We need an air-powered work-holding module for small three-axis mills: a self-centring vise with a flip gripper beside it, so parts get both sides cut with nobody at the machine. The machine already has a gripper in its spindle. It drops a blank into the vise from above, passes the half-finished part to the flipper, and puts it back the other way up. We expect to sell 150 a year.

The vise should press with 15 kN, counted over both jaws, and bring the centre back within 0.02 mm. The flipper handles 1.4 kg and turns 180 degrees at 180 degrees a second. Parts are up to 90 mm wide along the jaws, and sizes change from job to job, so the operator must be able to reset both grips with hex keys. If the air goes off, neither grip may drop its part. Keep the module within 310 mm wide, 320 deep with fittings and fingers, and 175 high even while it turns, not counting the part. It must weigh less than 22 kg. It has to go down on the usual 96 mm zero-point pattern with M10 pull studs in 20 mm seats, or on a plain table with toe clamps. Expect chips and coolant all day.

Air is dry, 0.69 MPa normally and 0.90 at most, in 6 mm tube that arrives at the front edge. Valves stay on the machine, and I want no wiring on the module. We have our own mills, lathes and saws, a printer and a welding bay. Outside we can get castings, forgings, extrusions, moulding, laser cutting, springs, grinding, heat treatment and plating.

**Design reasoning**

**What the two grips must do**

The vise needs 7.5 kN at each jaw from 0.69 MPa. The flipper must hold 1.4 kg, or 13.7 N, with the air off. If the part's centre lies 30 mm off the flip axis, gravity asks 0.41 N·m. Everything under pressure is sized for 0.90 MPa.

**Turning the part, not the vise**

Turning the whole vise would save one handover. But a vise section of 150 by 121 mm sweeps a 193 mm circle, over the 175 mm limit, and cutting forces would pass through the flip bearings. So the vise is bolted down at the right and a light flip station stands at the left.

Both stand on a 6061-T6 plate, 279 mm wide and 36 thick, that also carries air. The fingers turn behind its rear edge, with 4 mm between the edge and their adapters. Set to their widest and open, they sweep a radius of 79.7 mm. An axis 82 mm over the machine table would leave 2.3 mm below them, which chips would fill with nobody there to clear it. So the axis stands at 92 mm, and 12.3 stay free.

**15 kN under a low jaw**

A cylinder pushing each jaw directly needs 7,500 N / 0.69 MPa = 10,900 mm², a 118 mm bore. Laid on its side between plate and jaws, it breaks the height limit. One flat piston of 120 mm bore under both jaws fits, if a wedge turns its pull sideways.

Air over the piston acts on 10,800 mm² and gives 7.5 kN; six springs add about 0.95 kN when clamped. Each jaw gets half the pull. With friction of 0.13 allowed for twice, at the wedge and again at the loaded ways, a slope of 1 in 4 gives 4.2 kN / tan(14.0° + 14.8°) = 7.6 kN a jaw. A slope of 1 in 3 would give only 6.4. The price is travel: 10.2 mm of piston for 2.55 mm of jaw, 0.05 of which is play.

So the top jaws do the coarse setting. They sit on serrations of 1.5 mm pitch, finer than the stroke, under M8 screws in slots. The jaws are 100 mm wide for the 90 mm part.

The bore is wider than the 103 mm body above it, so side wings close the cylinder there. The body is 42CrMo4 with induction-hardened, ground ways. Wedge and master jaws are case-hardened 16MnCr5. A 4 mm relief drilled along each slanted root rounds the corner and lets the grinding wheel run out. I estimate 580 MPa at the jaws' pulling roots at 0.90 MPa, still to be tested.

**A flip with no motor**

Two rack pistons of 20 mm bore drive opposite sides of one pinion of 18 teeth, module 1. They give 2 × 314 mm² × 0.69 MPa × 9 mm = 3.9 N·m, or about 3.3 after friction. One rack would carry the part too, but it would push the pinion sideways and need a stop screw at each end. With two, one rack meets its stop at each end of the flip, and both screws fit in the lower cap.

The pinion is hollow, with an 8 mm bore, so the gripper's 6 mm tube runs through it to a rotary fitting and does not twist. At 0.90 MPa each mesh carries 283 N. The rack teeth are only 7.5 mm wide at their tips, which gives 283 / (7.5 × 0.31) = 122 MPa, low for 42CrMo4.

The part hangs far behind the bearings, which are 31.5 mm apart. The rear one sees about 127 N and is rated at 4.5 kN. At a stop, both racks push the pinion up, with 566 N at 0.90 MPa; the front one, rated at 1.9 kN, then sees about 450 N.

A 0.5 mm restrictor in each port should hold the flip to 320 degrees a second. With an inertia of about 0.0025 kg·m², that brings ½ × 0.0025 × 5.6² = 0.039 J to a cushion that takes 0.1. A part 30 mm off the axis adds 1.4 × 0.03² = 0.0013 kg·m² and makes it 0.059 J. Exhaust throttles at the valve trim the speed to 180.

**Holding on when the air goes**

A gripper shut by air would be stronger, but would drop the part when the air fails. So a spring shuts it and a 32 mm piston opens it. The spring gives 300 N shut and 430 open; opening takes 430 / 804 mm² = 0.53 MPa plus friction. Two bell cranks bring about 105 N to each finger after friction. At a friction of 0.2 that holds 42 N, three times the part's weight.

Each jaw runs on two preloaded rows of 4 mm balls. The fingers' slots and a row of threads let them be set anywhere from 43 to 107 mm apart, open.

In the vise, the wedge is close to self-locking, and the springs keep pulling on it.

**Keeping air in and coolant out**

Five inlets stand along the front. Two feed the flip through drillings in the plate and O-rings under the actuator. The other three pass through elbows to short tubes, one to the gripper and two to the vise. The vise stem passes a wiper, and its O-ring lies more than a stroke below the slot floor, so the wetted part of the stem never reaches it. The gripper's spring room breathes through a sintered filter.

**Making 150 a year**

Tooling for castings has little to earn back here, so nearly everything is milled or turned from bar and plate. That asks for round inside corners, and for wheel run-outs on the hardened pieces. The actuator body is the exception. Its bores, long air passages and switch grooves share one section, so it is extruded; a year's bodies take about 15 m. The chip cover and the plates that keep the gripper's balls in are laser-cut. Bearings, fittings, seals, stop screws, dowels and circlips are bought.

**Building and servicing it**

The master jaws hook onto the wedge and slide with it into the body's T-slot. Springs and piston follow from below, one M10 bolt joins piston and wedge, and the cover closes the cylinder. The actuator gets its racks in time with the pinion, then table, caps and stops. It goes onto the plate over two dowels, followed by adapter, gripper and fingers. The vise is dowelled and bolted down last, before the fittings and tubes.

The top jaws and fingers come off with hex keys, and the master jaws have grease nipples. The flip stops are reached only from under the plate, so they are set at the bench.

**Check against the brief**

- Width 310 mm: met, 279.
- Depth 320 mm: met, 285.5 from inlet collars to fingertips.
- Height 175 mm: met, 157.5 at rest and 171.7 at the top of the widest swing.
- Mass 22 kg: 18 to 20 by estimate, to be weighed.
- Vise force 15 kN: to be tested. On paper it is just over 15 at a friction of 0.13, a thin margin that dry ways would use up. If it falls short, the wedge needs a flatter slope, which costs jaw travel.
- Centre within 0.02 mm: missed on paper, and the main doubt. The stem has 0.05 mm of clearance in its guide, and more shows at the wedge if it tilts: in a guide 13.5 mm long, up to 2.5 times the clearance to either side. To keep that to 0.02 in all, the clearance would have to be 0.004, and a stem 14 °C warmer than its guide would jam. So grinding the two as a matched pair isn't enough. A longer guide, or one at the wedge, has to be worked out together with its clearance, and then tested. The model that follows doesn't have it yet.
- 1.4 kg: the grip has a threefold margin with the part centred on the pads. A deep part that hangs 20 mm beyond them adds 0.27 N·m for friction to hold; to be tested. Gripper makers commonly ask for a fourfold margin, which takes a friction of 0.26 instead of 0.2. Soft aluminium pads would wear blunt, so the fingers are hardened stainless steel with sharp teeth along their edges. Whether these reach 0.26 on wet parts is to be tested; they may leave marks.
- 180 degrees at 180 degrees a second: torque is ample for the turn. At the stops, an off-centre part leaves (3.3 − 0.41) N·m / 9 mm = 321 N to press in cushions that take 300, a thin margin; end angle, speed and cushioning to be tested. Cushions that stay proud would have to give way to softer ones that still take the energy.
- Parts 90 mm wide, reset with hex keys: met, with jaws 100 mm wide and fingers that open to 107.
- Parts held without air: by springs in both grips; the vise's remaining force is to be tested. The flip has no brake, so an off-centre part may swing when vented, though it stays gripped. That can trap a hand, so safety is missed here until the table has a brake that holds more than 0.41 N·m. It can't simply rub all the time: the stops' cushions take 300 N, or 2.7 N·m, to press home, and with 0.41 for the part only 0.19 of the flip's 3.3 is left. So a brake that the flip's air lifts, or larger racks with cushions to match, has to be worked out. The model doesn't have this brake yet.
- Zero-point studs and toe clamps: met, with four M10 holes in 20 mm seats on a 96 mm square, and edge grooves.
- 0.69 MPa, 6 mm tube at the front, no wiring: met. For 0.90 MPa, fittings and tubes are rated at 1.0, but the jaws' roots are still to be tested. The machine's dump valve must refill slowly, because a vented flip has no air to brake on.
- Chips and coolant: to be tested. That includes whether chips heap up in the 12.3 mm under the widest fingers.

Three things hold up the release: the stem's guide, because you asked for the centring that it brings, and the flip's brake and the wet trial of the fingers' teeth, for safety.

design.py (build123d, millimetres) builds the pieces and their assembly, and ends with product, the parts list, where each made piece names the folder of its shop programs. Its other words: bodies: what moves as one, the first standing still; joins: how the copies of a body hold; joints: a tree, each at 0 in the pose drawn; stops: copies that meet at the end of a range; loops: pins that close a linkage; couples: gears, screws, belts and cables; springs: their two ends; cables: drawn only; order: each copy with the way it comes from, and how far; show: about six seconds of the product at work; stands: false if it is held, hung or bolted down; mounted: what a wall, door or bench holds; along: threaded on before the wire is fixed; bends: pressed aside as the other moves; yearly: how many are made in a year; spec: the ratings, loads, sizes and flows of such a product; drives: what moves each axis; tools: tool points with their payload. Part 1 of 3:

FILE: design.py
"""Pneumatic flip-and-clamp module: a manifold plate with a self-centring air vise and a flip station."""
import math

from build123d import *


# ---------------------------------------------------------------- standard sizes
G_PORT = 9.73  # Rp1/8, ISO 7
PITCH = {2.5: 0.45, 3: 0.5, 4: 0.7, 5: 0.8, 6: 1, 8: 1.25, 10: 1.5, G_PORT: 0.907}
CORE = {2.5: 2.05, 3: 2.5, 4: 3.3, 5: 4.2, 6: 5, 8: 6.8, 10: 8.5, G_PORT: 8.8}
CLEAR = {2.5: 2.9, 3: 3.4, 4: 4.5, 5: 5.5, 6: 6.6, 8: 9, 10: 11}
COUNTERBORE = {3: 6, 4: 8, 5: 9.5, 6: 11, 8: 14, 10: 17}
HEAD = {3: (5.5, 2.5), 4: (7, 3), 5: (8.5, 4), 6: (10, 5), 8: (13, 6), 10: (16, 8)}  # ISO 4762: diameter, key
SUNK_HEAD = 2.24  # ISO 10642, in diameters
RUN_OUT = 2  # pitches of plain drilling under a blind thread
SLIP = 0.02  # a dowel's sliding hole
TIGHT, SNUG = 0.02, 0.01  # press fits: dowels, bearings
ROOT_R = 0.76  # inside corners of hardened pieces
RUN = 0.05  # running and locating fits
FLOAT = 1  # a dowel's room along its slot
LEAD = 0.5  # lead-in chamfers and broken edges
SEAL_LEAD = 20  # degrees, where an O-ring is pushed on or in
FACE_SEAT, FACE_DEPTH = 0.2, 1.15  # the seat of a 1.5 mm cord: its room across, and its depth
TUBE_D, TUBE_BORE, TUBE_GRIP = 6, 4, 14
PORT_THREAD, PORT_DEPTH, AIRWAY = 5, 6.5, 5

# ---------------------------------------------------------------- manifold plate
PLATE_LEFT, PLATE_RIGHT, PLATE_DEPTH, PLATE_T = -81, 198, 148, 36
PLATE_R, PLATE_LEFT_R, PLATE_EDGE = 10, 8, 1
TONGUE_LEFT, TONGUE_RIGHT, TONGUE_FRONT, TONGUE_R = -44, 81, -64, 2
TONGUE_LEFT_BLEND, TONGUE_RIGHT_BLEND = 24, 13
GROOVE_LOW, GROOVE_HIGH, GROOVE_DEPTH, GROOVE_R, GROOVE_END = 12, 24, 9, 20, 162  # for the toe clamps
REAR_GROOVE, LEFT_GROOVE = (100, 150), (50, 110)  # both clear of the fingers' swing
INLET_PITCH, INLET_Z, ELBOW_Y, ELBOW_WAY = 19.3, 23.5, -50.5, 3.5
INLET_X = [(k - 1) * INLET_PITCH for k in range(5)]
FLIP_INLETS, ELBOW_X = INLET_X[0:3:2], [INLET_X[k] for k in (1, 3, 4)]
ELBOW_TURNS = [90, 36, 5]
SLOPE_D, SLOPE_ANGLE, SLOPE_Y, SLOPE_LENGTH = 6.5, 9, -60, 69.5  # drillings under the actuator
POCKET_PLAY, POCKET_RELIEF, RELIEF_IN = 0.3, 5, 0.5
STOP_ROOM, FOOT_SCREW_SEAT, FOOT_DOWEL_SUNK = 19.5, 20.5, 9
PORT_SEAL = (3, 1.5)
STUD_SQUARE, STUD_SEAT, STUD_SEAT_DEPTH, STUD_DEPTH = 96, 20, 5, 23  # 96 mm zero-point pattern: 20 H7 seats for M10 pull studs
BOLT_DEPTH, DOWEL_SUNK = 20, 10

# ---------------------------------------------------------------- vise; heights are over the plate
VISE_X, VISE_W, VISE_L = 123, 150, PLATE_DEPTH
COVER_T, FLANGE_Z, WING_Z, LEDGE_Z, WAY_Z = 10, 45, 65, 66.5, 79
JAW_W, TOWER_W, WING_W, WING_L, WING_BLEND, WING_R = 100, 103, 130, 100, 12, 2
BOLT_X, BOLT_Y, BOLT_ROOM, BOLT_SEAT = 62.5, 62, 21, 28
NECK_W, FOOT_W, LIP_Z, FLOOR_Z = 51, 63, 69, 59.5
VISE_PORT_X, VISE_PORT_Z = 37.7, 38
BORE_D, BORE_MOUTH, CEILING_Z, BOSS_D, BOSS_Z, STEM_D = 120, 123, 51, 40, 39, 25
STEM_SEAL, STEM_GROOVE_D, STEM_GROOVE_W, STEM_GROOVE_Z = (24.5, 2.5), 29.1, 3.3, 41  # more than a stroke under the floor
WIPER_D, WIPER_W, WIPER_H, WIPER_MOUTH, WIPER_Z = 33, 4, 7, 31, 53  # rod wiper 25 x 33 x 4/7; its lip stays under the stem's lead-in and the jaws
DROP_Y, DROP_D, NOTCH_W, NOTCH_H = -52.5, 4, 4.4, 2  # the way from the right port to under the piston
COVER_SEAL, COVER_GROOVE_W, COVER_GROOVE_DEPTH = (136, 2), 2.8, 1.5
COVER_SCREWS = [(i * a, j * b) for a, b in ((64, 46), (46, 64)) for i in (-1, 1) for j in (-1, 1)]
COVER_SCREW_SEAT, COVER_SCREW_DEPTH = 6.5, 11
VISE_DOWELS, DOWEL_CLEAR = [(69, 33), (-69, -33)], 6.2  # they pass the cover, into a hole and a slot of the body
VISE_BOLTS = [(i * BOLT_X, j * BOLT_Y) for i in (-1, 1) for j in (-1, 1)]
VISE_STROKE, WEDGE_SLOPE, HOOK_PLAY, HOOK_SIDE_PLAY = 2.5, 1 / 4, 0.05, 0.25  # a jaw
JAW_TRAVEL = VISE_STROKE + HOOK_PLAY  # the wedge crosses its play first
PISTON_STROKE = JAW_TRAVEL / WEDGE_SLOPE
PISTON_D, PISTON_LOW, PISTON_TOP, PISTON_FOOT_D, STEM_LEAD = BORE_D - 0.5, 11, 26, 50, 1.5
PISTON_SEAL, PISTON_GROOVE_D, PISTON_GROOVE_W, PISTON_GROOVE_Z = (114.5, 3), 115, 4, 20
PISTON_BAND_D, PISTON_BAND_W, PISTON_BAND_Z = 117, 4, 14.5
SPIGOT_D, SPIGOT_H, SPIGOT_LEAD, DRAW_BOLT_SEAT = 16, 3.5, 1, 24
SPRING_COUNT, SPRING_CIRCLE, SPRING_POCKET, SPRING_FLOOR = 6, 76, 33, 14
CLAMP_SPRING = dict(wire=3.2, outer=32, active_coils=4.25, free_length=52, fitted_length=CEILING_Z - SPRING_FLOOR)  # 160 to 265 N, 410 to 690 MPa
WEDGE_LOW, WEDGE_TOP, WEDGE_W, WEDGE_NECK, WEDGE_CORE = 62, 79, 32, 16, 23
HOOK_Y, HOOK_T, LIP_GAP = 24, 12, 17.6  # the pulling face at the wedge's foot
ROOT_RELIEF_D, ROOT_RELIEF_X, ROOT_UNDERCUT = 4, 15.25, 0.3  # drillings that round the roots of the jaws' slanted T-slots and of the wedge's hooks, and lie under the ground faces
JAW_GAP, MASTER_Z, FOOT_PLAY, RELIEF_W, RELIEF_H, RUN_OUT_W, RUN_OUT_DEPTH = 24, 95, 0.25, 31, 1, 1.35, 0.4
CHIP_W, CHIP_T, CHIP_Z, CHIP_PLAY = 40, 7.94, 90, 0.3
EAR_W, EAR_X, EAR_T, POST_IN, POST_LIP = 23.5, 37, 4.8, 22, 2  # the top jaws pass over the ears; the posts fill the gap between the jaws
APRON_W, APRON_L, APRON_R = 56, 33, 3.5  # the cover's middle roofs the T-slot with the jaws open
PRY_Y, PRY_W, PRY_Z, PRY_DEPTH = -42, 8, 92.5, 7  # slots to lever the top jaw off
EDGE_END = 6  # a chamfer ends so far before a wall
NIPPLE_Z, NIPPLE_ROOM, NIPPLE_SUNK, NIPPLE_DEPTH, GREASE_WAY, GALLERY_D, GALLERY_Y = 74.5, 16.5, 10, 7, 4, 6, -46
GREASE_POCKETS, GREASE_POCKET_D, GREASE_DEPTH = (GALLERY_Y, -24), 10, 0.5  # on the neck's sides; each goes on as a channel across the lip
WAY_GROOVES, WAY_GROOVE_W, WAY_GROOVE_END = (48.5, 68.5), 3.2, 44  # they take the grease from the neck across the ways
SERRATION_PITCH, SERRATION_ANGLE, SERRATION_DEPTH, SERRATION_COUNT = 1.5, 60, 1, 42  # 1.5 x 60, as on chuck jaws: finer than the stroke
SERRATION_H = SERRATION_PITCH / 2 / math.tan(math.radians(SERRATION_ANGLE / 2))
MASTER_CREST, TOP_CREST = MASTER_Z + SERRATION_DEPTH, MASTER_Z + SERRATION_H - SERRATION_DEPTH
JAW_SCREW_X, JAW_SCREW_Y, SPARE_SCREW_Y, JAW_SCREW_SEAT = 36, -38, -58, 104
TOP_Z, STEP_Z, RIDGE_Z = 113, 118, 121.5
RIDGE_OUT, RIDGE_IN, STEP_OUT, DOVETAIL = -25.5, -15.5, -28, 76
SLOT_OUT, SLOT_IN, TOP_EDGE = -63.5, -32, 1
TOOTH_PITCH, TOOTH_GAP = 5, 2
STOP_HOLES, STOP_HOLE_DEPTH = [(-64, 105), (-18, 111.5)], 4  # M4, for a work stop

# ---------------------------------------------------------------- rotary actuator; z from the flip axis, y from its front
AXIS_Z, TILT, FLIP_RANGE = 92, 31, 180
ACT_W, ACT_DEPTH, ACT_HALF, CAP_T, ACT_R = 68, 38, 49, 12.5, 1
POCKET_FLOOR = AXIS_Z - ACT_HALF - CAP_T
FRONT_RELIEF = [(12.5, 0), (13.4, 0.9), (23.4, 0.9), (23.9, 1.4), (24.4, 0.9), (29, 0.9), (29.9, 0)]
SENSOR_Y, SENSOR_W, SENSOR_DEPTH = (12, 25), 4.4, 4.6
CAP_SCREWS = [(i * x, y) for x, y in ((26.4, 5), (12.2, 33)) for i in (-1, 1)]
CAP_SCREW_SUNK, CAP_SCREW_DEPTH = 4.7, 9.5
MOUNT_Z, MOUNT_DEPTH, MOUNT_ROOM, MOUNT_SUNK, MOUNT_MOUTH = 40.5, 15, 14, 8.5, 11.5
LOCATE_Z, LOCATE_W, LOCATE_L, LOCATE_DEPTH = 28, 4.2, 6, 4.5
PILOT_D, PILOT_DEPTH = 22, 3.5
FRONT_BEARING, REAR_BEARING = (12, 21, 5), (30, 42, 7)  # 6801-2RS and 6806-2RS
FRONT_SEALS, REAR_SEALS, SEALS_IN = (14.6, 18.4), (33.4, 38.8), 0.2  # between the rings
WALL_BORE, WALL_Y, GEAR_ROOM, REAR_SEAT_Y, REAR_RELIEF = 18.5, 10, 21, 34, 39
RACK_X, RACK_Y, RACK_BORE = 17, 18, 20
PASSAGE_X, PASSAGE_Y, PASSAGE_D, BORE_SEAL = 24, 33.5, 3, (22, 1.5)
LINK_D, WELL_D, WELL_DEPTH, CROSS_X, PLUG_L = CORE[3], 2, 6.8, 10, 3  # drillings in the caps, shut by set screws
FEED_Y, ORIFICE_D, ORIFICE_L = 8.7, 0.5, 1.5  # a restrictor in each port: against a charged side no flip takes under 0.6 s
FOOT_SCREWS, FOOT_DOWELS = [(0, 10), (0, 28)], [(30.5, 33.5), (-30.5, 33.5)]  # the dowels pass the cap, into a hole and a slot of the body
STOP_Y, STOP_D, STOP_PITCH, STOP_L, STOP_TIP, STOP_SEAL = 23, 8, 1, 25, 6.8, (8, 14, 1)
CUSHION_D, CUSHION_ROOM, CUSHION_SUNK, CUSHION_PROUD = 4.8, 5.6, 2.8, 0.7  # 300 N press the pad in, and the rack then lies on the steel rim
MODULE, TEETH, BACKLASH, PRESSURE_ANGLE = 1, 18, 0.08, 20
PITCH_R = MODULE * TEETH / 2
RACK_D, RACK_HALF, RACK_FLAT, RACK_GAPS = RACK_BORE - 0.5, 34, 22.5, 14
BAND_Z, BAND_W, BAND_D, BAND_PLAY = 24, 4, 17, 0.03
RACK_SEAL, RACK_GROOVE_Z, GROOVE_W2 = (16.5, 2), 29.7, 2.7
SEAL_DEPTH2 = 1.65  # groove depth for a 2 mm cord
RACK_END = PITCH_R * math.radians(FLIP_RANGE / 2)
RACK_SHIFT = PITCH_R * math.radians(FLIP_RANGE / 2 - TILT)

# ---------------------------------------------------------------- what turns; z along the flip axis, x along the jaws
PINION_FRONT, PINION_REAR, PINION_BORE, PINION_D, PINION_COLLAR = 2, 53, 8, 15, 14.5
GEAR_FRONT, GEAR_REAR = 10.5, 25.5
TOOTHED_RING_D, TOOTHED_RING_T, FRONT_GROOVE_D, REAR_GROOVE_W, END_PLAY = 16.4, 0.7, 11.5, 1.1, 0.1
TABLE_KEY, TABLE_KEY_Z, KEY_SUNK, KEYWAY_H = (3, 3, 16), 41.5, 1.8, 1.4  # DIN 6885
RETAINER_D, RETAINER_Z, RETAINER_SEAT, RETAINER_DEPTH = 66, 44.5, 40.3, 7
TABLE_D, TABLE_BACK, TABLE_Z, TABLE_SHOULDER, RECESS_D, RECESS_Z = 64, 45, 55, 33, 32, 50.5
TABLE_CIRCLE, RETAINER_CIRCLE, CLOCK_SUNK, CLOCK_DEPTH = 50, 53, 6, 5
ADAPTER_W, ADAPTER_R, ADAPTER_Z, ADAPTER_EDGE = 62, 8, 89, 1
ADAPTER_PILOT, ADAPTER_BORE, ADAPTER_SEAT, SOCKET_D, SOCKET_Z = 2, 20, 62, 43, 68.5
GRIP_D, GRIP_END, GRIP_REAR = 64, 150, 69
FLUTE_W, FLUTE_FLOOR, FLUTE_TURN, JAW_ROOM_W, JAW_ROOM_Z = 6.5, 25.7, 37, 39, 140  # four sensor grooves along the body, and the step beside the rail
GRIP_SCREW_X, GRIP_SCREW_Y, GRIP_SCREW_SEAT, GRIP_SCREW_DEPTH, GRIP_DOWEL_R = 7.5, 25, 120, 11, 26
LID_D, LID_LOW, LID_TOP, LID_GROOVE_Z, LID_RECESS, LID_SEAL = 35, 73.6, 78.6, 74.8, 28, (31, 2)
CLIP_GROOVE_W = 1.6  # DIN 472
GRIP_LEAD = 1.2  # length of the ISO 3601-2 lead-in at each edge that meets an O-ring as the gripper is put together
GRIP_FLARE = 2 * GRIP_LEAD * math.tan(math.radians(SEAL_LEAD))  # on the diameter
GRIP_BORE, GRIP_WALL, ROD_D, VENT_D, VENT_Z, VENT_SEAT, VENT_ROOM = 32, 118.5, 14, 2.5, 110, 30, 12
ROD_SEAL, ROD_GROOVE_D, ROD_GROOVE_W, ROD_GROOVE_Z = (13.5, 1.5), 16.3, 2, 119.3
GRIP_PISTON_TOP, GRIP_GROOVE_Z, GRIP_SEAL, SPRING_GUIDE, ROD_NECK, ROD_FLANGE = 86.7, 79.8, (28, 2), 22, 5.5, 2
GRIP_PISTON_D, GRIP_BAND_D, GRIP_BAND_W, GRIP_BAND_Z = GRIP_BORE - 0.4, 29, 2.5, 83.3
GRIP_SPRING = dict(wire=3.5, outer=30, active_coils=3.7, free_length=45.3, fitted_length=GRIP_WALL - GRIP_PISTON_TOP)  # 300 to 430 N, 565 to 810 MPa
GRIP_STROKE = 7  # a finger
PIVOT_X, PIVOT_Z, PIVOT_D, PIVOT_L, PIVOT_ROOM, LONG_ARM, SHORT_ARM = 17.5, 128, 4, 30, 6, 14.5, 12
PUNCH_D = 3  # holes to drive the pivot pins out
LEVER_T, LEVER_HUB, LEVER_TIP, LEVER_NECK, LEVER_BLEND, LEVER_SLOT, LEVER_SLOT_Z = 5, 9, 5, 2.6, 1.7, 5.2, 122
LEVER_SWING = math.degrees(math.asin(GRIP_STROKE / 2 / LONG_ARM))
ROD_STROKE = GRIP_STROKE * SHORT_ARM / LONG_ARM
SPOOL_Z = PIVOT_Z - ROD_STROKE / 2
RAIL_L, RAIL_W, RAIL_LOW, RAIL_TOP, RAIL_CORNER = 66, 32, 136, 148, (5.5, 7)
RAIL_GAP, RAIL_FLOOR, RAIL_SLOT_L, RAIL_SLOT_W = 13.6, 139.7, 18, 5.8
RAIL_SCREWS, RAIL_SCREW_SEAT, RAIL_SCREW_DEPTH = [(i * 24, j * 12.2) for i in (-1, 1) for j in (-1, 1)], 145, 8.5
BALL_D, BALL_COUNT, BALL_PITCH, RACE_Y, RACE_Z, RACE_MOUTH = 4, 5, 4.7, 6.4, 144, 4.8  # a row has more than half the jaw's stroke to roll in
ARCH_R, CONTACT_ANGLE, PRELOAD = 2.08, 45, 0.004  # gothic arches: each ball bears on four points, and has no play
SLIDE_IN, SLIDE_OUT, SLIDE_W, SLIDE_LOW, SLIDE_TOP = 4, 28, 12, 140, 153
TIP_POCKET_W, TIP_POCKET_R, TIP_POCKET_Z = 6.7, 0.8, 145.5
KEEPER_T, KEEPER_W, KEEPER_H, KEEPER_SCREW_Z, KEEPER_DEPTH = 0.76, 13.2, 7, 142.5, 4.5
ARM_SCREWS, ARM_SCREW_SEAT, ARM_SCREW_ROOM, ARM_SCREW_DEPTH = (8, 22), 155.8, 7.5, 6.3
ARM_IN, ARM_STEP, ARM_OUT, ARM_FRONT, ARM_WALL, ARM_REAR, ARM_LOW, ARM_EDGE = 3, 40, 64.5, 152, 160, 173, -12, 1
ARM_HOLE_X, ARM_HOLE_Y, ARM_HOLE_D = 49, -1, 6.5
ARM_THREADS = [27.5 + 8 * k for k in range(5)]  # the settings of a finger; the widest opens to 107, and swings 12 clear of the machine table
FINGER_W, FINGER_T, FINGER_TIP, FINGER_SLOT_Z, FINGER_SLOT_L, FINGER_SUNK, FINGER_R = 26, 10, 206, 166.5, 16, 6, 1
PAD_GROOVES, PAD_PITCH, PAD_DEPTH = 6, 1.5, 0.7  # both edges are serrated, so that a finger serves either side
FINGER_X = ARM_OUT - FINGER_W / 2

# ---------------------------------------------------------------- fittings and tubes
FITTING_HEX, FITTING_D, COLLAR_D, COLLAR_T, COLLAR_LIFT, SLEEVE_D, SLEEVE_L = 12, 11.4, 11.8, 2, 1, 8, 4
BARB_D, BARB_L = 8.8, 1  # keeps the release collar in its fitting
INLET_HEX, INLET_L, VISE_HEX, VISE_FITTING_L, VISE_FITTING_HEX = (0.8, 10), 12.5, (6, 10), 13, 13
ELBOW_HEX, ELBOW_STUD, ELBOW_AXIS, ELBOW_NECK, ELBOW_BARREL, ELBOW_L = (0.7, 4.7), 6.5, 12.5, 9, 7, 16.5
SWIVEL_HEX, SWIVEL_L, SWIVEL_THREAD = 5, 17, 4
BREATHER_HEX, BREATHER_H, BREATHER_THREAD = 8, 3, 4
GRIP_TUBE_R = 30
CLAMP_TUBE_WAY = (14, (79, -40, 54), 15)  # a tube's curve: its pull from the elbow, the point that it leans to, its pull from the vise
RELEASE_TUBE_WAY = (39, (99, -70, 78), 21)

# ---------------------------------------------------------------- circlips (DIN 472, DIN 471) and grease nipple (DIN 71412 A)
INTERNAL_CIRCLIP_T = 1.5  # ring thickness
INTERNAL_CIRCLIP_LUG = 5.4  # height of the lugs, across the ring
INTERNAL_CIRCLIP_B = 3.4  # ring's width opposite the gap
INTERNAL_CIRCLIP_HOLE = 2.5  # plier holes
INTERNAL_CIRCLIP_GROOVE = 37  # groove diameter
INTERNAL_CIRCLIP_GAP = 6.8  # gap between the lugs, fitted
EXTERNAL_CIRCLIP_T = 1  # ring thickness
EXTERNAL_CIRCLIP_LUG = 3.6  # height of the lugs, across the ring
EXTERNAL_CIRCLIP_B = 2.2  # ring's width opposite the gap
EXTERNAL_CIRCLIP_HOLE = 1.7  # plier holes
EXTERNAL_CIRCLIP_WIDE = 3.4  # width of a lug, along the ring
EXTERNAL_CIRCLIP_GROOVE = 14.3  # groove diameter
EXTERNAL_CIRCLIP_GAP = 3.3  # gap between the lugs, fitted
GREASE_NIPPLE_D = 6  # thread, major diameter
GREASE_NIPPLE_DEEP = 5.5  # length of the thread
GREASE_NIPPLE_AF = 7  # hexagon, across flats
GREASE_NIPPLE_BODY = 3  # height of the hexagon
GREASE_NIPPLE_ANGLE = 0  # the head's lean from the thread's axis
GREASE_NIPPLE_Z = 3  # height at which the head's axis leaves the thread's
GREASE_NIPPLE_OUT = 0  # along the head's axis to its foot
GREASE_NIPPLE_HEAD = 6.5  # diameter of the head's bead, which the coupler grips

UP, DOWN = (Align.CENTER, Align.CENTER, Align.MIN), (Align.CENTER, Align.CENTER, Align.MAX)
PX, NX, PY, NY, PZ, NZ = (1, 0, 0), (-1, 0, 0), (0, 1, 0), (0, -1, 0), (0, 0, 1), (0, 0, -1)
SIDES = (-1, 1)


# ================================================================ features
def facing(point, out):
    """A place whose z axis points along out."""
    return Plane(origin=point, z_dir=out).location


def level(points, z):
    return [(x, y, z) for x, y in points]


def circle_of(diameter, angles):
    return [(diameter / 2 * math.cos(math.radians(a)), diameter / 2 * math.sin(math.radians(a))) for a in angles]


def bored(points, out, d, depth, lead=0):
    """Flat-bottomed holes from a face that looks along out."""
    with Locations(*[facing(p, out) for p in points]):
        Cylinder(d / 2, depth, align=DOWN, mode=Mode.SUBTRACT)
        if lead:
            Cone(d / 2, d / 2 + lead, lead, align=DOWN, mode=Mode.SUBTRACT)


def drilled(points, out, d, depth):
    """Blind holes that end in the drill's point."""
    bored(points, out, d, depth)
    with Locations(*[facing(Vector(p) - Vector(out) * depth, out) for p in points]):
        Cone(0, d / 2, 0.3 * d, align=DOWN, mode=Mode.SUBTRACT)


def tapped(points, out, d, depth):
    drilled(points, out, CORE[d], depth + RUN_OUT * PITCH[d])
    bored(points, out, d, depth)


def countersunk(points, out, d):
    with Locations(*[facing(p, out) for p in points]):
        Cone(0, d / 2, d / 2, align=DOWN, mode=Mode.SUBTRACT)


def seal_seats(points, out, size):
    """Recesses for O-rings that the air presses outward."""
    bored(points, out, seat_of(size), FACE_DEPTH)


def seat_of(size):
    return size[0] + 2 * size[1] + FACE_SEAT


def counterbored(points, out, d, sunk, depth, room=None):
    bored(points, out, CLEAR[d], depth)
    bored(points, out, room or COUNTERBORE[d], sunk)


def block(x, y, z, mode=Mode.ADD):
    """A box between the limits x, y and z."""
    with Locations((sum(x) / 2, sum(y) / 2, sum(z) / 2)):
        Box(abs(x[1] - x[0]), abs(y[1] - y[0]), abs(z[1] - z[0]), mode=mode)


def trough(plane, across, z):
    """A through slot with round roots, between the limits across and z; it runs square to plane."""
    with BuildSketch(plane) as section:
        with Locations((sum(across) / 2, sum(z) / 2)):
            RectangleRounded(across[1] - across[0], z[1] - z[0], ROOT_R)
    extrude(section.sketch, VISE_L, both=True, mode=Mode.SUBTRACT)


def about(width, middle=0):
    return middle - width / 2, middle + width / 2


def half_section(points):
    """Half of a turned piece, from (diameter, z) corners."""
    with BuildSketch(Plane.XZ) as section:
        Polygon(*[(d / 2, z) for d, z in points], align=None)
    return section.sketch


def groove(d, floor, z, width):
    return [(d, z), (floor, z), (floor, z + width), (d, z + width)]


def round_corner(sketch, x, y, radius):
    fillet(sketch.vertices().sort_by_distance((x, y, 0))[0], radius)


def channel(way, width):
    """A milled groove along the points of way."""
    with BuildSketch() as path:
        for a, b in zip(way, way[1:]):
            with Locations(((a[0] + b[0]) / 2, (a[1] + b[1]) / 2)):
                SlotCenterToCenter(math.dist(a, b), width, rotation=math.degrees(math.atan2(b[1] - a[1], b[0] - a[0])))
    return path.sketch


def radial_way(point, toward=(0, 0)):
    """The middle line of a dowel's slot, which points toward the pilot or the other dowel."""
    return [tuple(c + (c - t) * i * FLOAT / 2 / math.dist(point, toward) for c, t in zip(point, toward)) for i in SIDES]


def dowel_slot(point, d, z, toward=(0, 0)):
    extrude(Pos(Z=min(z)) * channel(radial_way(point, toward), d + RUN), max(z) - min(z), dir=PZ, mode=Mode.SUBTRACT)


# ================================================================ manifold plate
def on_plate(points):
    return [(VISE_X + x, VISE_L / 2 + y) for x, y in points]


STUDS = on_plate([(i * STUD_SQUARE / 2, j * STUD_SQUARE / 2) for i in SIDES for j in SIDES])
RELIEFS = [(i * (ACT_W / 2 - RELIEF_IN), y) for i in SIDES for y in (RELIEF_IN, ACT_DEPTH - RELIEF_IN)]
AIR_PORTS = [(i * RACK_X, FEED_Y) for i in SIDES]
STOPS = [(i * RACK_X, STOP_Y) for i in SIDES]
SLOPE_OUT = (0, -math.cos(math.radians(SLOPE_ANGLE)), math.sin(math.radians(SLOPE_ANGLE)))
RISER_DEPTH = POCKET_FLOOR - INLET_Z + (FEED_Y - SLOPE_Y) * math.tan(math.radians(SLOPE_ANGLE))


def plate_outline():
    with BuildSketch() as outline:
        Polygon((PLATE_LEFT, 0), (TONGUE_LEFT, 0), (TONGUE_LEFT, TONGUE_FRONT), (TONGUE_RIGHT, TONGUE_FRONT), (TONGUE_RIGHT, 0),
                (PLATE_RIGHT, 0), (PLATE_RIGHT, PLATE_DEPTH), (PLATE_LEFT, PLATE_DEPTH), align=None)
        for x, y, radius in [(PLATE_LEFT, 0, PLATE_LEFT_R), (TONGUE_LEFT, 0, TONGUE_LEFT_BLEND), (TONGUE_LEFT, TONGUE_FRONT, TONGUE_R),
                             (TONGUE_RIGHT, TONGUE_FRONT, TONGUE_R), (TONGUE_RIGHT, 0, TONGUE_RIGHT_BLEND), (PLATE_RIGHT, 0, PLATE_R),
                             (PLATE_RIGHT, PLATE_DEPTH, PLATE_R), (PLATE_LEFT, PLATE_DEPTH, PLATE_R)]:
            round_corner(outline, x, y, radius)
    return outline.sketch


def clamp_grooves():
    left, right, front = TONGUE_LEFT + GROOVE_DEPTH, TONGUE_RIGHT - GROOVE_DEPTH, TONGUE_FRONT - GROOVE_R
    with BuildSketch() as grooves:
        Polygon((PLATE_LEFT - GROOVE_R, front), (left, front), (left, GROOVE_DEPTH), (PLATE_LEFT - GROOVE_R, GROOVE_DEPTH), align=None)
        Polygon((right, front), (GROOVE_END, front), (GROOVE_END, GROOVE_DEPTH), (right, GROOVE_DEPTH), align=None)
        round_corner(grooves, left, GROOVE_DEPTH, TONGUE_LEFT_BLEND + GROOVE_DEPTH)
        round_corner(grooves, right, GROOVE_DEPTH, TONGUE_RIGHT_BLEND + GROOVE_DEPTH)
        with Locations((GROOVE_END, GROOVE_DEPTH - GROOVE_R)):
            Circle(GROOVE_R)
        add(channel([(x, PLATE_DEPTH - GROOVE_DEPTH + GROOVE_R) for x in REAR_GROOVE], 2 * GROOVE_R))
        add(channel([(PLATE_LEFT + GROOVE_DEPTH - GROOVE_R, y) for y in LEFT_GROOVE], 2 * GROOVE_R))
    return grooves.sketch


def make_manifold_plate():
    with BuildPart() as plate:
        extrude(plate_outline(), PLATE_T)
        chamfer(plate.edges().group_by(Axis.Z)[-1], PLATE_EDGE)
        chamfer(plate.edges().group_by(Axis.Z)[0], LEAD)
        extrude(Pos(Z=GROOVE_LOW) * clamp_grooves(), GROOVE_HIGH - GROOVE_LOW, dir=PZ, mode=Mode.SUBTRACT)
        # the actuator's pocket, with its air ports and the way to its screws
        block(about(ACT_W + 2 * POCKET_PLAY), (-POCKET_PLAY, ACT_DEPTH + POCKET_PLAY), (POCKET_FLOOR, PLATE_T), Mode.SUBTRACT)
        bored(level(RELIEFS, PLATE_T), PZ, POCKET_RELIEF, PLATE_T - POCKET_FLOOR)
        with BuildSketch(Plane((0, ACT_DEPTH / 2, PLATE_T))):
            Rectangle(ACT_W + 2 * (POCKET_PLAY + LEAD), ACT_DEPTH + 2 * (POCKET_PLAY + LEAD))
        extrude(amount=-LEAD, taper=45, mode=Mode.SUBTRACT)
        seal_seats(level(AIR_PORTS, POCKET_FLOOR), PZ, PORT_SEAL)
        drilled(level(AIR_PORTS, POCKET_FLOOR), PZ, PASSAGE_D, RISER_DEPTH)
        drilled(level(FOOT_DOWELS, POCKET_FLOOR), PZ, 4 - TIGHT, FOOT_DOWEL_SUNK + 1)
        bored(level(STOPS, 0), NZ, STOP_ROOM, POCKET_FLOOR)
        counterbored(level(FOOT_SCREWS, 0), NZ, 6, FOOT_SCREW_SEAT, POCKET_FLOOR)
        # air
        tapped([(x, TONGUE_FRONT, INLET_Z) for x in INLET_X], NY, G_PORT, PORT_DEPTH)
        tapped([(x, ELBOW_Y, PLATE_T) for x in ELBOW_X], PZ, G_PORT, PORT_DEPTH)
        drilled([(x, TONGUE_FRONT, INLET_Z) for x in ELBOW_X], NY, AIRWAY, ELBOW_Y - TONGUE_FRONT + 2.5)
        drilled([(x, ELBOW_Y, PLATE_T) for x in ELBOW_X], PZ, ELBOW_WAY, PLATE_T - INLET_Z)
        drilled([(x, SLOPE_Y, INLET_Z) for x in FLIP_INLETS], SLOPE_OUT, SLOPE_D, SLOPE_LENGTH)
        # the vise above, the pull studs below
        tapped(level(on_plate(VISE_BOLTS), PLATE_T), PZ, 10, BOLT_DEPTH)
        drilled(level(on_plate(VISE_DOWELS), PLATE_T), PZ, 6 - TIGHT, DOWEL_SUNK + 1)
        bored(level(STUDS, 0), NZ, STUD_SEAT, STUD_SEAT_DEPTH, LEAD)
        tapped(level(STUDS, 0), NZ, 10, STUD_DEPTH)
    return plate.part


# ================================================================ vise
FRONT = -VISE_L / 2
POSTS = [(i * EAR_X, 0) for i in SIDES]
SPRING_SEATS = circle_of(SPRING_CIRCLE, [360 / SPRING_COUNT * k for k in range(SPRING_COUNT)])
NOTCH_WAY = [(VISE_PORT_X, DROP_Y), (VISE_PORT_X * 0.85, DROP_Y * 0.85)]
CLAMP_WAY = VISE_L / 2 - math.sqrt((BORE_D / 2) ** 2 - VISE_PORT_X**2) + AIRWAY
TOOTH_GAPS = [(TOOTH_PITCH * k - JAW_W / 2, y) for y in (RIDGE_OUT, RIDGE_IN) for k in range(1, JAW_W // TOOTH_PITCH)]
MASTER_ROOTS = [FRONT + SERRATION_PITCH * k for k in range(SERRATION_COUNT)]
TOP_ROOTS = [y + SERRATION_PITCH / 2 for y in MASTER_ROOTS]
UNDERCUT = (RIDGE_Z - STEP_Z) / math.tan(math.radians(DOVETAIL))
BORE_LEAD = (BORE_MOUTH - BORE_D) / 2 / math.tan(math.radians(SEAL_LEAD))
ROOT_INSET = (ROOT_RELIEF_D / 2 - ROOT_UNDERCUT) * math.hypot(1, WEDGE_SLOPE)
STEM_END = STEM_D - RUN - 2 * STEM_LEAD * math.tan(math.radians(SEAL_LEAD))
GREASE_POCKET_Z = LIP_Z - RUN - GREASE_DEPTH + GREASE_POCKET_D / 2
WAY_GREASE = [[(i * (NECK_W / 2 - WAY_GROOVE_W), j * y), (i * WAY_GROOVE_END, j * y)] for i in SIDES for j in SIDES for y in WAY_GROOVES]
PRY_WAYS = [[(i * (JAW_W / 2 - PRY_DEPTH + PRY_W / 2), PRY_Y), (i * JAW_W, PRY_Y)] for i in SIDES]


def hook_y(z):
    """Where the wedge's pulling face lies at the height z, for the front jaw."""
    return -HOOK_Y + (z - WEDGE_LOW) * WEDGE_SLOPE


def root_reliefs(z):
    """Where the drillings along the four roots of the front jaw's slanted T-slot pass the height z."""
    return [(i * ROOT_RELIEF_X, hook_y(z) - behind, z) for i in SIDES for behind in (ROOT_INSET, HOOK_T + HOOK_PLAY - ROOT_INSET)]


def hook_reliefs(z, j):
    """Where the drillings along the two roots of the wedge's front (j = 1) or rear (j = -1) T-head pass the height z."""
    return [(i * WEDGE_NECK / 2, j * (hook_y(z) + ROOT_INSET), z) for i in SIDES]


def serrate(roots, root, crest):
    """Vee grooves along x, between the heights root and crest. They are milled before hardening, and not form-ground"""
    half = SERRATION_DEPTH * math.tan(math.radians(SERRATION_ANGLE / 2))
    with BuildSketch(Plane.YZ) as grooves:
        with Locations(*[(y, 0) for y in roots]):
            Polygon((0, root), (half, crest), (-half, crest), align=None)
    extrude(grooves.sketch, JAW_W / 2, both=True, mode=Mode.SUBTRACT)


def vise_outline():
    with BuildSketch() as outline:
        RectangleRounded(VISE_W, VISE_L, PLATE_R)
    return outline.sketch


def tower_outline():
    with BuildSketch() as outline:
        Rectangle(TOWER_W, VISE_L)
        Rectangle(WING_W, WING_L)
        for i in SIDES:
            for j in SIDES:
                round_corner(outline, i * TOWER_W / 2, j * WING_L / 2, WING_BLEND - WING_R / 2)
                round_corner(outline, i * WING_W / 2, j * WING_L / 2, WING_R)
    return outline.sketch


def make_vise_body():
    with BuildPart() as body:
        extrude(Pos(Z=COVER_T) * vise_outline(), FLANGE_Z - COVER_T)
        chamfer(body.edges().filter_by(Plane.XY), LEAD)
        block(about(TOWER_W + 2 * EDGE_END), about(VISE_L), (FLANGE_Z - LEAD, FLANGE_Z))
        extrude(Pos(Z=FLANGE_Z) * tower_outline(), WING_Z - FLANGE_Z)
        chamfer(body.edges().group_by(Axis.Z)[-1], LEAD)
        with BuildSketch(Plane.XY.offset(WING_Z)):
            add(tower_outline())
            Rectangle(JAW_W + 2 * EDGE_END, VISE_L, mode=Mode.INTERSECT)
        extrude(amount=-LEAD)
        block(about(TOWER_W), about(VISE_L), (WING_Z, LEDGE_Z))
        block(about(JAW_W), about(VISE_L), (LEDGE_Z, WAY_Z))
        # the T-slot, with a lead-in at each end
        block(about(NECK_W), about(VISE_L), (FLOOR_Z, WAY_Z), Mode.SUBTRACT)
        block(about(FOOT_W), about(VISE_L), (FLOOR_Z, LIP_Z), Mode.SUBTRACT)
        for end in (0, -1):
            chamfer(body.edges().group_by(Axis.Y)[end].filter_by(lambda e: e.center().Z > WING_Z - EDGE_END and abs(e.center().X) < JAW_W / 2 - LEAD), LEAD)
        for way in WAY_GREASE:
            extrude(Pos(Z=WAY_Z) * channel(way, WAY_GROOVE_W), GREASE_DEPTH, dir=NZ, mode=Mode.SUBTRACT)
        # the cylinder, with the stem's guide, O-ring and wiper
        revolve(half_section([(0, COVER_T), (BORE_MOUTH, COVER_T), (BORE_D, COVER_T + BORE_LEAD), (BORE_D, CEILING_Z), (BOSS_D, CEILING_Z), (BOSS_D, BOSS_Z),
                              (STEM_D + 2 * LEAD, BOSS_Z), (STEM_D, BOSS_Z + LEAD), *groove(STEM_D, STEM_GROOVE_D, STEM_GROOVE_Z, STEM_GROOVE_W),
                              *groove(STEM_D, WIPER_D, WIPER_Z, WIPER_W)[:3], (WIPER_MOUTH, WIPER_Z + WIPER_W), (WIPER_MOUTH, FLOOR_Z), (0, FLOOR_Z)]), Axis.Z, mode=Mode.SUBTRACT)
        # air: the left port clamps, the right one releases, by a notch that ends where the mouth is wider than the piston's O-ring
        tapped([(i * VISE_PORT_X, FRONT, VISE_PORT_Z) for i in SIDES], NY, G_PORT, PORT_DEPTH)
        drilled([(-VISE_PORT_X, FRONT, VISE_PORT_Z)], NY, AIRWAY, CLAMP_WAY)
        drilled([(VISE_PORT_X, FRONT, VISE_PORT_Z)], NY, AIRWAY, DROP_Y - FRONT + 0.5)
        drilled([(VISE_PORT_X, DROP_Y, COVER_T)], NZ, DROP_D, VISE_PORT_Z - COVER_T)
        extrude(Pos(Z=COVER_T) * channel(NOTCH_WAY, NOTCH_W), NOTCH_H, mode=Mode.SUBTRACT)
        counterbored(level(VISE_BOLTS, FLANGE_Z), PZ, 10, FLANGE_Z - BOLT_SEAT, FLANGE_Z - COVER_T, BOLT_ROOM)
        tapped(level(COVER_SCREWS, COVER_T), NZ, 6, COVER_SCREW_DEPTH + 3)
        drilled(level(VISE_DOWELS[:1], COVER_T), NZ, 6 + SLIP, DOWEL_SUNK + 1)
        dowel_slot(VISE_DOWELS[1], 6, (COVER_T, COVER_T + DOWEL_SUNK + 1))
        tapped(level(POSTS, WAY_Z), PZ, 6, COVER_SCREW_DEPTH + 2)
    return body.part


def make_vise_cover():
    with BuildPart() as cover:
        extrude(vise_outline(), COVER_T)
        chamfer(cover.edges().group_by(Axis.Z)[-1], LEAD)
        with BuildSketch(Plane.XY.offset(COVER_T)):
            Circle(COVER_SEAL[0] / 2 + COVER_GROOVE_W - 0.4)
            Circle(COVER_SEAL[0] / 2 - 0.4, mode=Mode.SUBTRACT)
        extrude(amount=-COVER_GROOVE_DEPTH, mode=Mode.SUBTRACT)
        bored(level(VISE_BOLTS, 0), NZ, CLEAR[10], COVER_T)
        bored(level(VISE_DOWELS, 0), NZ, DOWEL_CLEAR, COVER_T)
        counterbored(level(COVER_SCREWS, 0), NZ, 6, COVER_SCREW_SEAT, COVER_T)
    return cover.part


def make_vise_piston():
    stem, spigot, hub_top, end = STEM_D - RUN, SPIGOT_D - RUN, BOSS_Z - PISTON_STROKE, WEDGE_LOW + SPIGOT_H
    with BuildPart() as piston:
        revolve(half_section([(0, COVER_T), (PISTON_FOOT_D, COVER_T), (PISTON_FOOT_D, PISTON_LOW), (PISTON_D - 2 * LEAD, PISTON_LOW), (PISTON_D, PISTON_LOW + LEAD),
                              *groove(PISTON_D, PISTON_BAND_D, PISTON_BAND_Z, PISTON_BAND_W), *groove(PISTON_D, PISTON_GROOVE_D, PISTON_GROOVE_Z, PISTON_GROOVE_W),
                              (PISTON_D, PISTON_TOP - LEAD), (PISTON_D - 2 * LEAD, PISTON_TOP), (BOSS_D, PISTON_TOP), (BOSS_D, hub_top), (stem, hub_top),
                              (stem, WEDGE_LOW - STEM_LEAD), (STEM_END, WEDGE_LOW), (spigot, WEDGE_LOW), (spigot, end - SPIGOT_LEAD), (spigot - 2 * SPIGOT_LEAD, end), (0, end)]), Axis.Z)
        counterbored([(0, 0, COVER_T)], NZ, 10, DRAW_BOLT_SEAT - COVER_T, end - COVER_T)
        bored(level(SPRING_SEATS, PISTON_TOP), PZ, SPRING_POCKET, PISTON_TOP - SPRING_FLOOR)
    return piston.part


def wedge_side():
    """The wedge seen along x."""
    with BuildSketch(Plane.YZ) as side:
        Polygon((hook_y(WEDGE_LOW) - HOOK_T, WEDGE_LOW), (HOOK_T - hook_y(WEDGE_LOW), WEDGE_LOW),
                (HOOK_T - hook_y(WEDGE_TOP), WEDGE_TOP), (hook_y(WEDGE_TOP) - HOOK_T, WEDGE_TOP), align=None)
    return side.sketch


def make_wedge():
    with BuildPart() as wedge:
        extrude(wedge_side(), WEDGE_W / 2, both=True)
        for x in (WEDGE_NECK / 2, -WEDGE_W / 2):
            with BuildSketch(Plane.YZ.offset(x)):  # room for the jaws' lips
                Polygon((hook_y(WEDGE_LOW), WEDGE_LOW), (-WEDGE_CORE / 2, WEDGE_LOW), (-WEDGE_CORE / 2, WEDGE_TOP), (hook_y(WEDGE_TOP), WEDGE_TOP), align=None)
                mirror(about=Plane.YZ)
            extrude(amount=(WEDGE_W - WEDGE_NECK) / 2, dir=PX, mode=Mode.SUBTRACT)
        fillet([e for e in wedge.edges() if math.isclose(abs(e.center().X), WEDGE_NECK / 2) and WEDGE_LOW < e.center().Z - 1 < WEDGE_TOP - 2], ROOT_R)
        chamfer(wedge.edges().group_by(Axis.Z)[0], LEAD)  # leads the hooks into the jaws
        for j in SIDES:
            bored(hook_reliefs(WEDGE_TOP + ROOT_RELIEF_D / 2, j), (0, j * WEDGE_SLOPE, 1), ROOT_RELIEF_D, WEDGE_TOP - WEDGE_LOW + ROOT_RELIEF_D)
        bored([(0, 0, WEDGE_LOW)], NZ, SPIGOT_D, SPIGOT_H + LEAD, SPIGOT_LEAD)
        bored([(0, 0, WEDGE_LOW)], NZ, 10, WEDGE_TOP - WEDGE_LOW)
    return wedge.part


def make_master_jaw():
    length, low, high = (FRONT, -JAW_GAP / 2), FLOOR_Z + FOOT_PLAY, MASTER_Z
    with BuildPart() as jaw:
        block(about(JAW_W), length, (WAY_Z, MASTER_Z))
        block(about(NECK_W - RUN), length, (LIP_Z - RUN, WAY_Z))
        block(about(FOOT_W - 2 * FOOT_PLAY), length, (low, LIP_Z - RUN))
        chamfer(jaw.edges().filter_by(Plane.XZ).filter_by_position(Axis.Z, low, MASTER_Z - LEAD), LEAD)  # leads both ends into the T-slot
        block(about(JAW_W), (FRONT + LEAD, MASTER_ROOTS[-1]), (MASTER_Z, MASTER_CREST))
        for i in SIDES:  # run-outs for the grinding wheel
            for z in ((LIP_Z - RUN, LIP_Z - RUN + RUN_OUT_W), (WAY_Z - RUN_OUT_W, WAY_Z)):
                block((i * (NECK_W / 2 - RUN_OUT_DEPTH), i * NECK_W / 2), length, z, Mode.SUBTRACT)
        block(about(RELIEF_W), length, (low, FLOOR_Z + RELIEF_H), Mode.SUBTRACT)
        trough(Plane.XZ, about(CHIP_W + 2 * CHIP_PLAY), (CHIP_Z - CHIP_PLAY, TOP_Z))
        serrate(MASTER_ROOTS, MASTER_Z, MASTER_CREST)
        with BuildSketch(Plane.XY.offset(CHIP_Z - CHIP_PLAY)):  # room for the cover's apron
            RectangleRounded(APRON_W + 2 * CHIP_PLAY, APRON_L + 2 * CHIP_PLAY, APRON_R)
        extrude(amount=CHIP_T, mode=Mode.SUBTRACT)
        for way in PRY_WAYS:
            extrude(Pos(Z=PRY_Z) * channel(way, PRY_W), MASTER_CREST - PRY_Z, dir=PZ, mode=Mode.SUBTRACT)
        # the slanted T-slot that the wedge runs in
        back = [(hook_y(high) - HOOK_T - HOOK_PLAY, high), (hook_y(low) - HOOK_T - HOOK_PLAY, low)]
        with BuildSketch(Plane.YZ):
            Polygon(*back, (hook_y(low), low), (hook_y(high), high), align=None)
        extrude(amount=WEDGE_W / 2 + HOOK_SIDE_PLAY, both=True, mode=Mode.SUBTRACT)
        with BuildSketch(Plane.YZ):
            Polygon(*back, (0, low), (0, high), align=None)
        extrude(amount=LIP_GAP / 2, both=True, mode=Mode.SUBTRACT)
        bored(root_reliefs(high), (0, WEDGE_SLOPE, 1), ROOT_RELIEF_D, high - low + ROOT_RELIEF_D)
        # grease
        bored([(0, FRONT, NIPPLE_Z)], NY, NIPPLE_ROOM, NIPPLE_SUNK, LEAD)
        tapped([(0, FRONT + NIPPLE_SUNK, NIPPLE_Z)], NY, 6, NIPPLE_DEPTH)
        bored([(0, FRONT, NIPPLE_Z)], NY, GREASE_WAY, hook_y(NIPPLE_Z) - FRONT)  # to the wedge
        bored([(NECK_W / 2, GALLERY_Y, NIPPLE_Z)], PX, GALLERY_D, NECK_W)  # to the ways
        for i in SIDES:
            bored([(i * FOOT_W / 2, y, GREASE_POCKET_Z) for y in GREASE_POCKETS], (i, 0, 0), GREASE_POCKET_D, (FOOT_W - NECK_W) / 2 + 2 * GREASE_DEPTH)
        bored([(i * JAW_SCREW_X, y, MASTER_CREST) for i in SIDES for y in (JAW_SCREW_Y, SPARE_SCREW_Y)], PZ, 8, MASTER_CREST - WAY_Z)
    return jaw.part


def make_top_jaw():
    inner = -JAW_GAP / 2
    with BuildPart() as jaw:
        with BuildSketch(Plane.YZ):
            Polygon((FRONT, TOP_CREST), (inner, TOP_CREST), (inner, STEP_Z), (RIDGE_IN - UNDERCUT, STEP_Z), (RIDGE_IN, RIDGE_Z),
                    (RIDGE_OUT, RIDGE_Z), (RIDGE_OUT + UNDERCUT, STEP_Z), (STEP_OUT, STEP_Z), (STEP_OUT - (STEP_Z - TOP_Z), TOP_Z),
                    (FRONT + TOP_EDGE, TOP_Z), (FRONT, TOP_Z - TOP_EDGE), align=None)
        extrude(amount=JAW_W / 2, both=True)
        bored(level(TOOTH_GAPS, RIDGE_Z), PZ, TOOTH_GAP, RIDGE_Z - STEP_Z)
        trough(Plane.XZ, about(CHIP_W + 2 * CHIP_PLAY), (CHIP_Z, CHIP_Z + CHIP_T + CHIP_PLAY))
        for width, floor in ((CLEAR[8], MASTER_Z), (COUNTERBORE[8], JAW_SCREW_SEAT)):
            with BuildSketch(Plane.XY.offset(floor)):
                with Locations(*[(i * JAW_SCREW_X, (SLOT_OUT + SLOT_IN) / 2) for i in SIDES]):
                    SlotCenterToCenter(SLOT_IN - SLOT_OUT, width, rotation=90)
            extrude(amount=RIDGE_Z - floor, mode=Mode.SUBTRACT)
        serrate(TOP_ROOTS, TOP_CREST + SERRATION_DEPTH, TOP_CREST)
        for i in SIDES:
            tapped([(i * JAW_W / 2, y, z) for y, z in STOP_HOLES], (i, 0, 0), 4, STOP_HOLE_DEPTH)
    return jaw.part


def chip_cover_outline():
    with BuildSketch() as outline:
        Rectangle(CHIP_W, VISE_L)
        Rectangle(JAW_W, EAR_W)
        RectangleRounded(APRON_W, APRON_L, APRON_R)
    return outline.sketch

def make_chip_cover():
    with BuildPart() as cover:
        extrude(chip_cover_outline(), CHIP_T)
        for i in SIDES:
            block((i * CHIP_W / 2, i * JAW_W), about(APRON_L), (EAR_T, CHIP_T), Mode.SUBTRACT)
        with Locations(*level(POSTS, EAR_T)):
            CounterSinkHole(CLEAR[6] / 2, SUNK_HEAD * 6 / 2, counter_sink_angle=90)
    return cover.part


def make_cover_post():
    """It stands on the right way; its lip hangs into the T-slot and keeps it from turning."""
    with BuildPart() as post:
        block((POST_IN, JAW_W / 2), about(EAR_W), (WAY_Z, CHIP_Z))
        block((POST_IN, NECK_W / 2 - RUN), about(EAR_W), (WAY_Z - POST_LIP, WAY_Z))
        bored([(EAR_X, 0, CHIP_Z)], PZ, CLEAR[6], CHIP_Z - WAY_Z)
    return post.part


def coil(spring):
    with BuildPart() as tube:
        with BuildSketch():
            Circle(spring["outer"] / 2)
            Circle(spring["outer"] / 2 - spring["wire"], mode=Mode.SUBTRACT)
        extrude(amount=spring["fitted_length"])
    return tube.part


def make_clamp_spring():
    return coil(CLAMP_SPRING)


# ================================================================ rotary actuator
RACKS = [(i * RACK_X, RACK_Y) for i in SIDES]
PASSAGES = [(i * PASSAGE_X, PASSAGE_Y) for i in SIDES]
SLOT_END = ACT_W / 2 - SENSOR_DEPTH
CROSSINGS = list(zip(SIDES, SENSOR_Y))  # in the top cap, each side's passage leads to the other side's bore
RETAINER_ANGLES = [a + i * 15 for a in (90, 270) for i in SIDES]
RETAINER_SCREWS = circle_of(RETAINER_CIRCLE, RETAINER_ANGLES)
ACCESS_HOLES = circle_of(RETAINER_CIRCLE, [a - TILT for a in RETAINER_ANGLES])  # part way through the flip they lie over the retainer's screws
ADAPTER_SCREWS = circle_of(TABLE_CIRCLE, [a + i * 22.5 for a in (0, 180) for i in SIDES])
TABLE_DOWEL, GRIP_DOWEL = (TABLE_CIRCLE / 2, 0), (0, -GRIP_DOWEL_R)


def cap_outline():
    with BuildSketch() as outline:
        with Locations((0, ACT_DEPTH / 2)):
            RectangleRounded(ACT_W, ACT_DEPTH, ACT_R)
        with Locations(*[(i * ACT_W / 2, y) for i in SIDES for y in SENSOR_Y]):
            SlotOverall(2 * SENSOR_DEPTH, SENSOR_W, mode=Mode.SUBTRACT)
    return outline.sketch


def actuator_section(bore):
    with BuildSketch() as section:
        add(cap_outline())
        for i in SIDES:
            Polygon(*[(i * x, y) for x, y in FRONT_RELIEF[::-i]], align=None, mode=Mode.SUBTRACT)
        with Locations(*RACKS):
            Circle(bore / 2, mode=Mode.SUBTRACT)
        with Locations(*PASSAGES):
            Circle(PASSAGE_D / 2, mode=Mode.SUBTRACT)
    return section.sketch


def make_actuator_body():
    mounts = [(0, i * MOUNT_Z) for i in SIDES]
    with BuildPart() as body:
        extrude(actuator_section(RACK_BORE), ACT_HALF, both=True)
        for i in SIDES:
            bored(level(RACKS, i * ACT_HALF), (0, 0, i), RACK_BORE, LEAD, LEAD)
            tapped(level(CAP_SCREWS, i * ACT_HALF), (0, 0, i), 4, CAP_SCREW_DEPTH)
        drilled(level(FOOT_DOWELS[:1], -ACT_HALF), NZ, 4 + SLIP, FOOT_DOWEL_SUNK + 1)
        dowel_slot(FOOT_DOWELS[1], 4, (-ACT_HALF, FOOT_DOWEL_SUNK + 1 - ACT_HALF), FOOT_DOWELS[0])
        # along the pinion
        bored([(0, 0, 0)], NY, PILOT_D, PILOT_DEPTH, LEAD)
        bored([(0, 0, 0)], NY, FRONT_BEARING[1] - SNUG, PILOT_DEPTH + FRONT_BEARING[2])
        bored([(0, 0, 0)], NY, WALL_BORE, WALL_Y)
        bored([(0, ACT_DEPTH, 0)], PY, GEAR_ROOM, ACT_DEPTH - WALL_Y)
        bored([(0, ACT_DEPTH, 0)], PY, REAR_RELIEF, ACT_DEPTH - REAR_SEAT_Y + LEAD)
        bored([(0, ACT_DEPTH, 0)], PY, REAR_BEARING[1], ACT_DEPTH - REAR_SEAT_Y, LEAD)
        tapped([(x, ACT_DEPTH, z) for x, z in RETAINER_SCREWS], PY, 4, RETAINER_DEPTH)
        # the spare mounting holes and the locating slot
        bored([(x, 0, z) for x, z in mounts], NY, CORE[10], ACT_DEPTH)
        bored([(x, 0, z) for x, z in mounts], NY, 10, MOUNT_DEPTH)
        countersunk([(x, 0, z) for x, z in mounts], NY, MOUNT_MOUTH)
        bored([(x, ACT_DEPTH, z) for x, z in mounts], PY, MOUNT_ROOM, MOUNT_SUNK)
        with BuildSketch(Plane.XZ):
            with Locations((0, LOCATE_Z)):
                SlotOverall(LOCATE_L, LOCATE_W, rotation=90)
        extrude(amount=-LOCATE_DEPTH, mode=Mode.SUBTRACT)
    return body.part


def cap_passages(z, out, ends):
    """O-ring seats in a cap's inner face at z, and a plugged link from each passage forward to the y of ends."""
    seal_seats(level(RACKS, z), out, BORE_SEAL)
    seal_seats(level(PASSAGES, z), out, PORT_SEAL)
    drilled(level(PASSAGES, z), out, WELL_D, WELL_DEPTH)
    for (x, _), end in zip(PASSAGES, ends):
        drilled([(x, ACT_DEPTH, CAP_T / 2)], PY, LINK_D, ACT_DEPTH - end)
        bored([(x, ACT_DEPTH, CAP_T / 2)], PY, 3, PLUG_L + 1)


def make_top_cap():
    with BuildPart() as cap:
        extrude(cap_outline(), CAP_T)
        counterbored(level(CAP_SCREWS, CAP_T), PZ, 4, CAP_SCREW_SUNK, CAP_T)
        cap_passages(0, NZ, SENSOR_Y)
        for i, y in CROSSINGS:  # drilled from the end of a sensor slot
            drilled([(i * ACT_W / 2, y, CAP_T / 2)], (i, 0, 0), CORE[4], ACT_W / 2 + CROSS_X - WELL_D / 2 + 0.2)
            bored([(i * ACT_W / 2, y, CAP_T / 2)], (i, 0, 0), 4, SENSOR_DEPTH + PLUG_L + 1.1)
            drilled([(-i * CROSS_X, y, 0)], NZ, WELL_D, WELL_DEPTH)
    return cap.part


def make_port_cap():
    with BuildPart() as cap:
        extrude(cap_outline(), CAP_T)
        counterbored(level(CAP_SCREWS, 0), NZ, 4, CAP_SCREW_SUNK, CAP_T)
        cap_passages(CAP_T, PZ, (RACK_Y, RACK_Y))
        drilled([(x, RACK_Y, CAP_T) for x, _ in PASSAGES], PZ, WELL_D, WELL_DEPTH)
        drilled(level(AIR_PORTS, CAP_T), PZ, WELL_D, CAP_T - ORIFICE_L - 0.3 * WELL_D)
        for points, d in ((AIR_PORTS, ORIFICE_D), (STOPS, STOP_D), (FOOT_SCREWS, 6), (FOOT_DOWELS, CLEAR[4])):
            bored(level(points, 0), NZ, d, CAP_T)
    return cap.part


def rack_profile():
    """The half of a rack piston that lies above its middle."""
    return [*groove(RACK_D, BAND_D, BAND_Z, BAND_W), *groove(RACK_D, RACK_BORE - 2 * SEAL_DEPTH2, RACK_GROOVE_Z, GROOVE_W2),
            (RACK_D, RACK_HALF - LEAD), (RACK_D - 2 * LEAD, RACK_HALF), (0, RACK_HALF)]


def make_rack_piston():
    line, flank = PITCH_R - RACK_X, math.tan(math.radians(PRESSURE_ANGLE))
    gap, tip, root = (math.pi * MODULE + BACKLASH) / 4, line - MODULE, line + 1.25 * MODULE
    with BuildPart() as rack:
        revolve(half_section([(d, -z) for d, z in rack_profile()[::-1]] + rack_profile()), Axis.Z)
        block((-RACK_D, tip), about(RACK_D), about(2 * RACK_FLAT), Mode.SUBTRACT)
        with BuildSketch(Plane.XZ):
            with GridLocations(1, math.pi * MODULE, 1, RACK_GAPS):
                Polygon((tip, -gap - MODULE * flank), (root, -gap + 1.25 * MODULE * flank), (root, gap - 1.25 * MODULE * flank), (tip, gap + MODULE * flank), align=None)
        extrude(amount=RACK_D / 2, both=True, mode=Mode.SUBTRACT)
    return rack.part


def pinion_teeth():
    base, root, tip = PITCH_R * math.cos(math.radians(PRESSURE_ANGLE)), PITCH_R - 1.25 * MODULE, PITCH_R + MODULE

    def flank(radius, side, middle):
        involute = lambda r: math.tan(math.acos(base / r)) - math.acos(base / r)
        angle = middle + side * ((math.pi * MODULE / 2 - BACKLASH) / (2 * PITCH_R) + involute(PITCH_R) - involute(max(radius, base)))
        return radius * math.cos(angle), radius * math.sin(angle)

    radii, step = [base + (tip - base) * k / 4 for k in range(5)], 2 * math.pi / TEETH
    with BuildSketch() as gear:
        with BuildLine():
            for middle in [step * k for k in range(TEETH)]:
                for side in SIDES:
                    Line(flank(root, side, middle), flank(base, side, middle))
                    Spline(*[flank(r, side, middle) for r in radii])
                RadiusArc(flank(tip, -1, middle), flank(tip, 1, middle), -tip)
                RadiusArc(flank(root, 1, middle), flank(root, -1, middle + step), -root)
        make_face()
    return gear.sketch
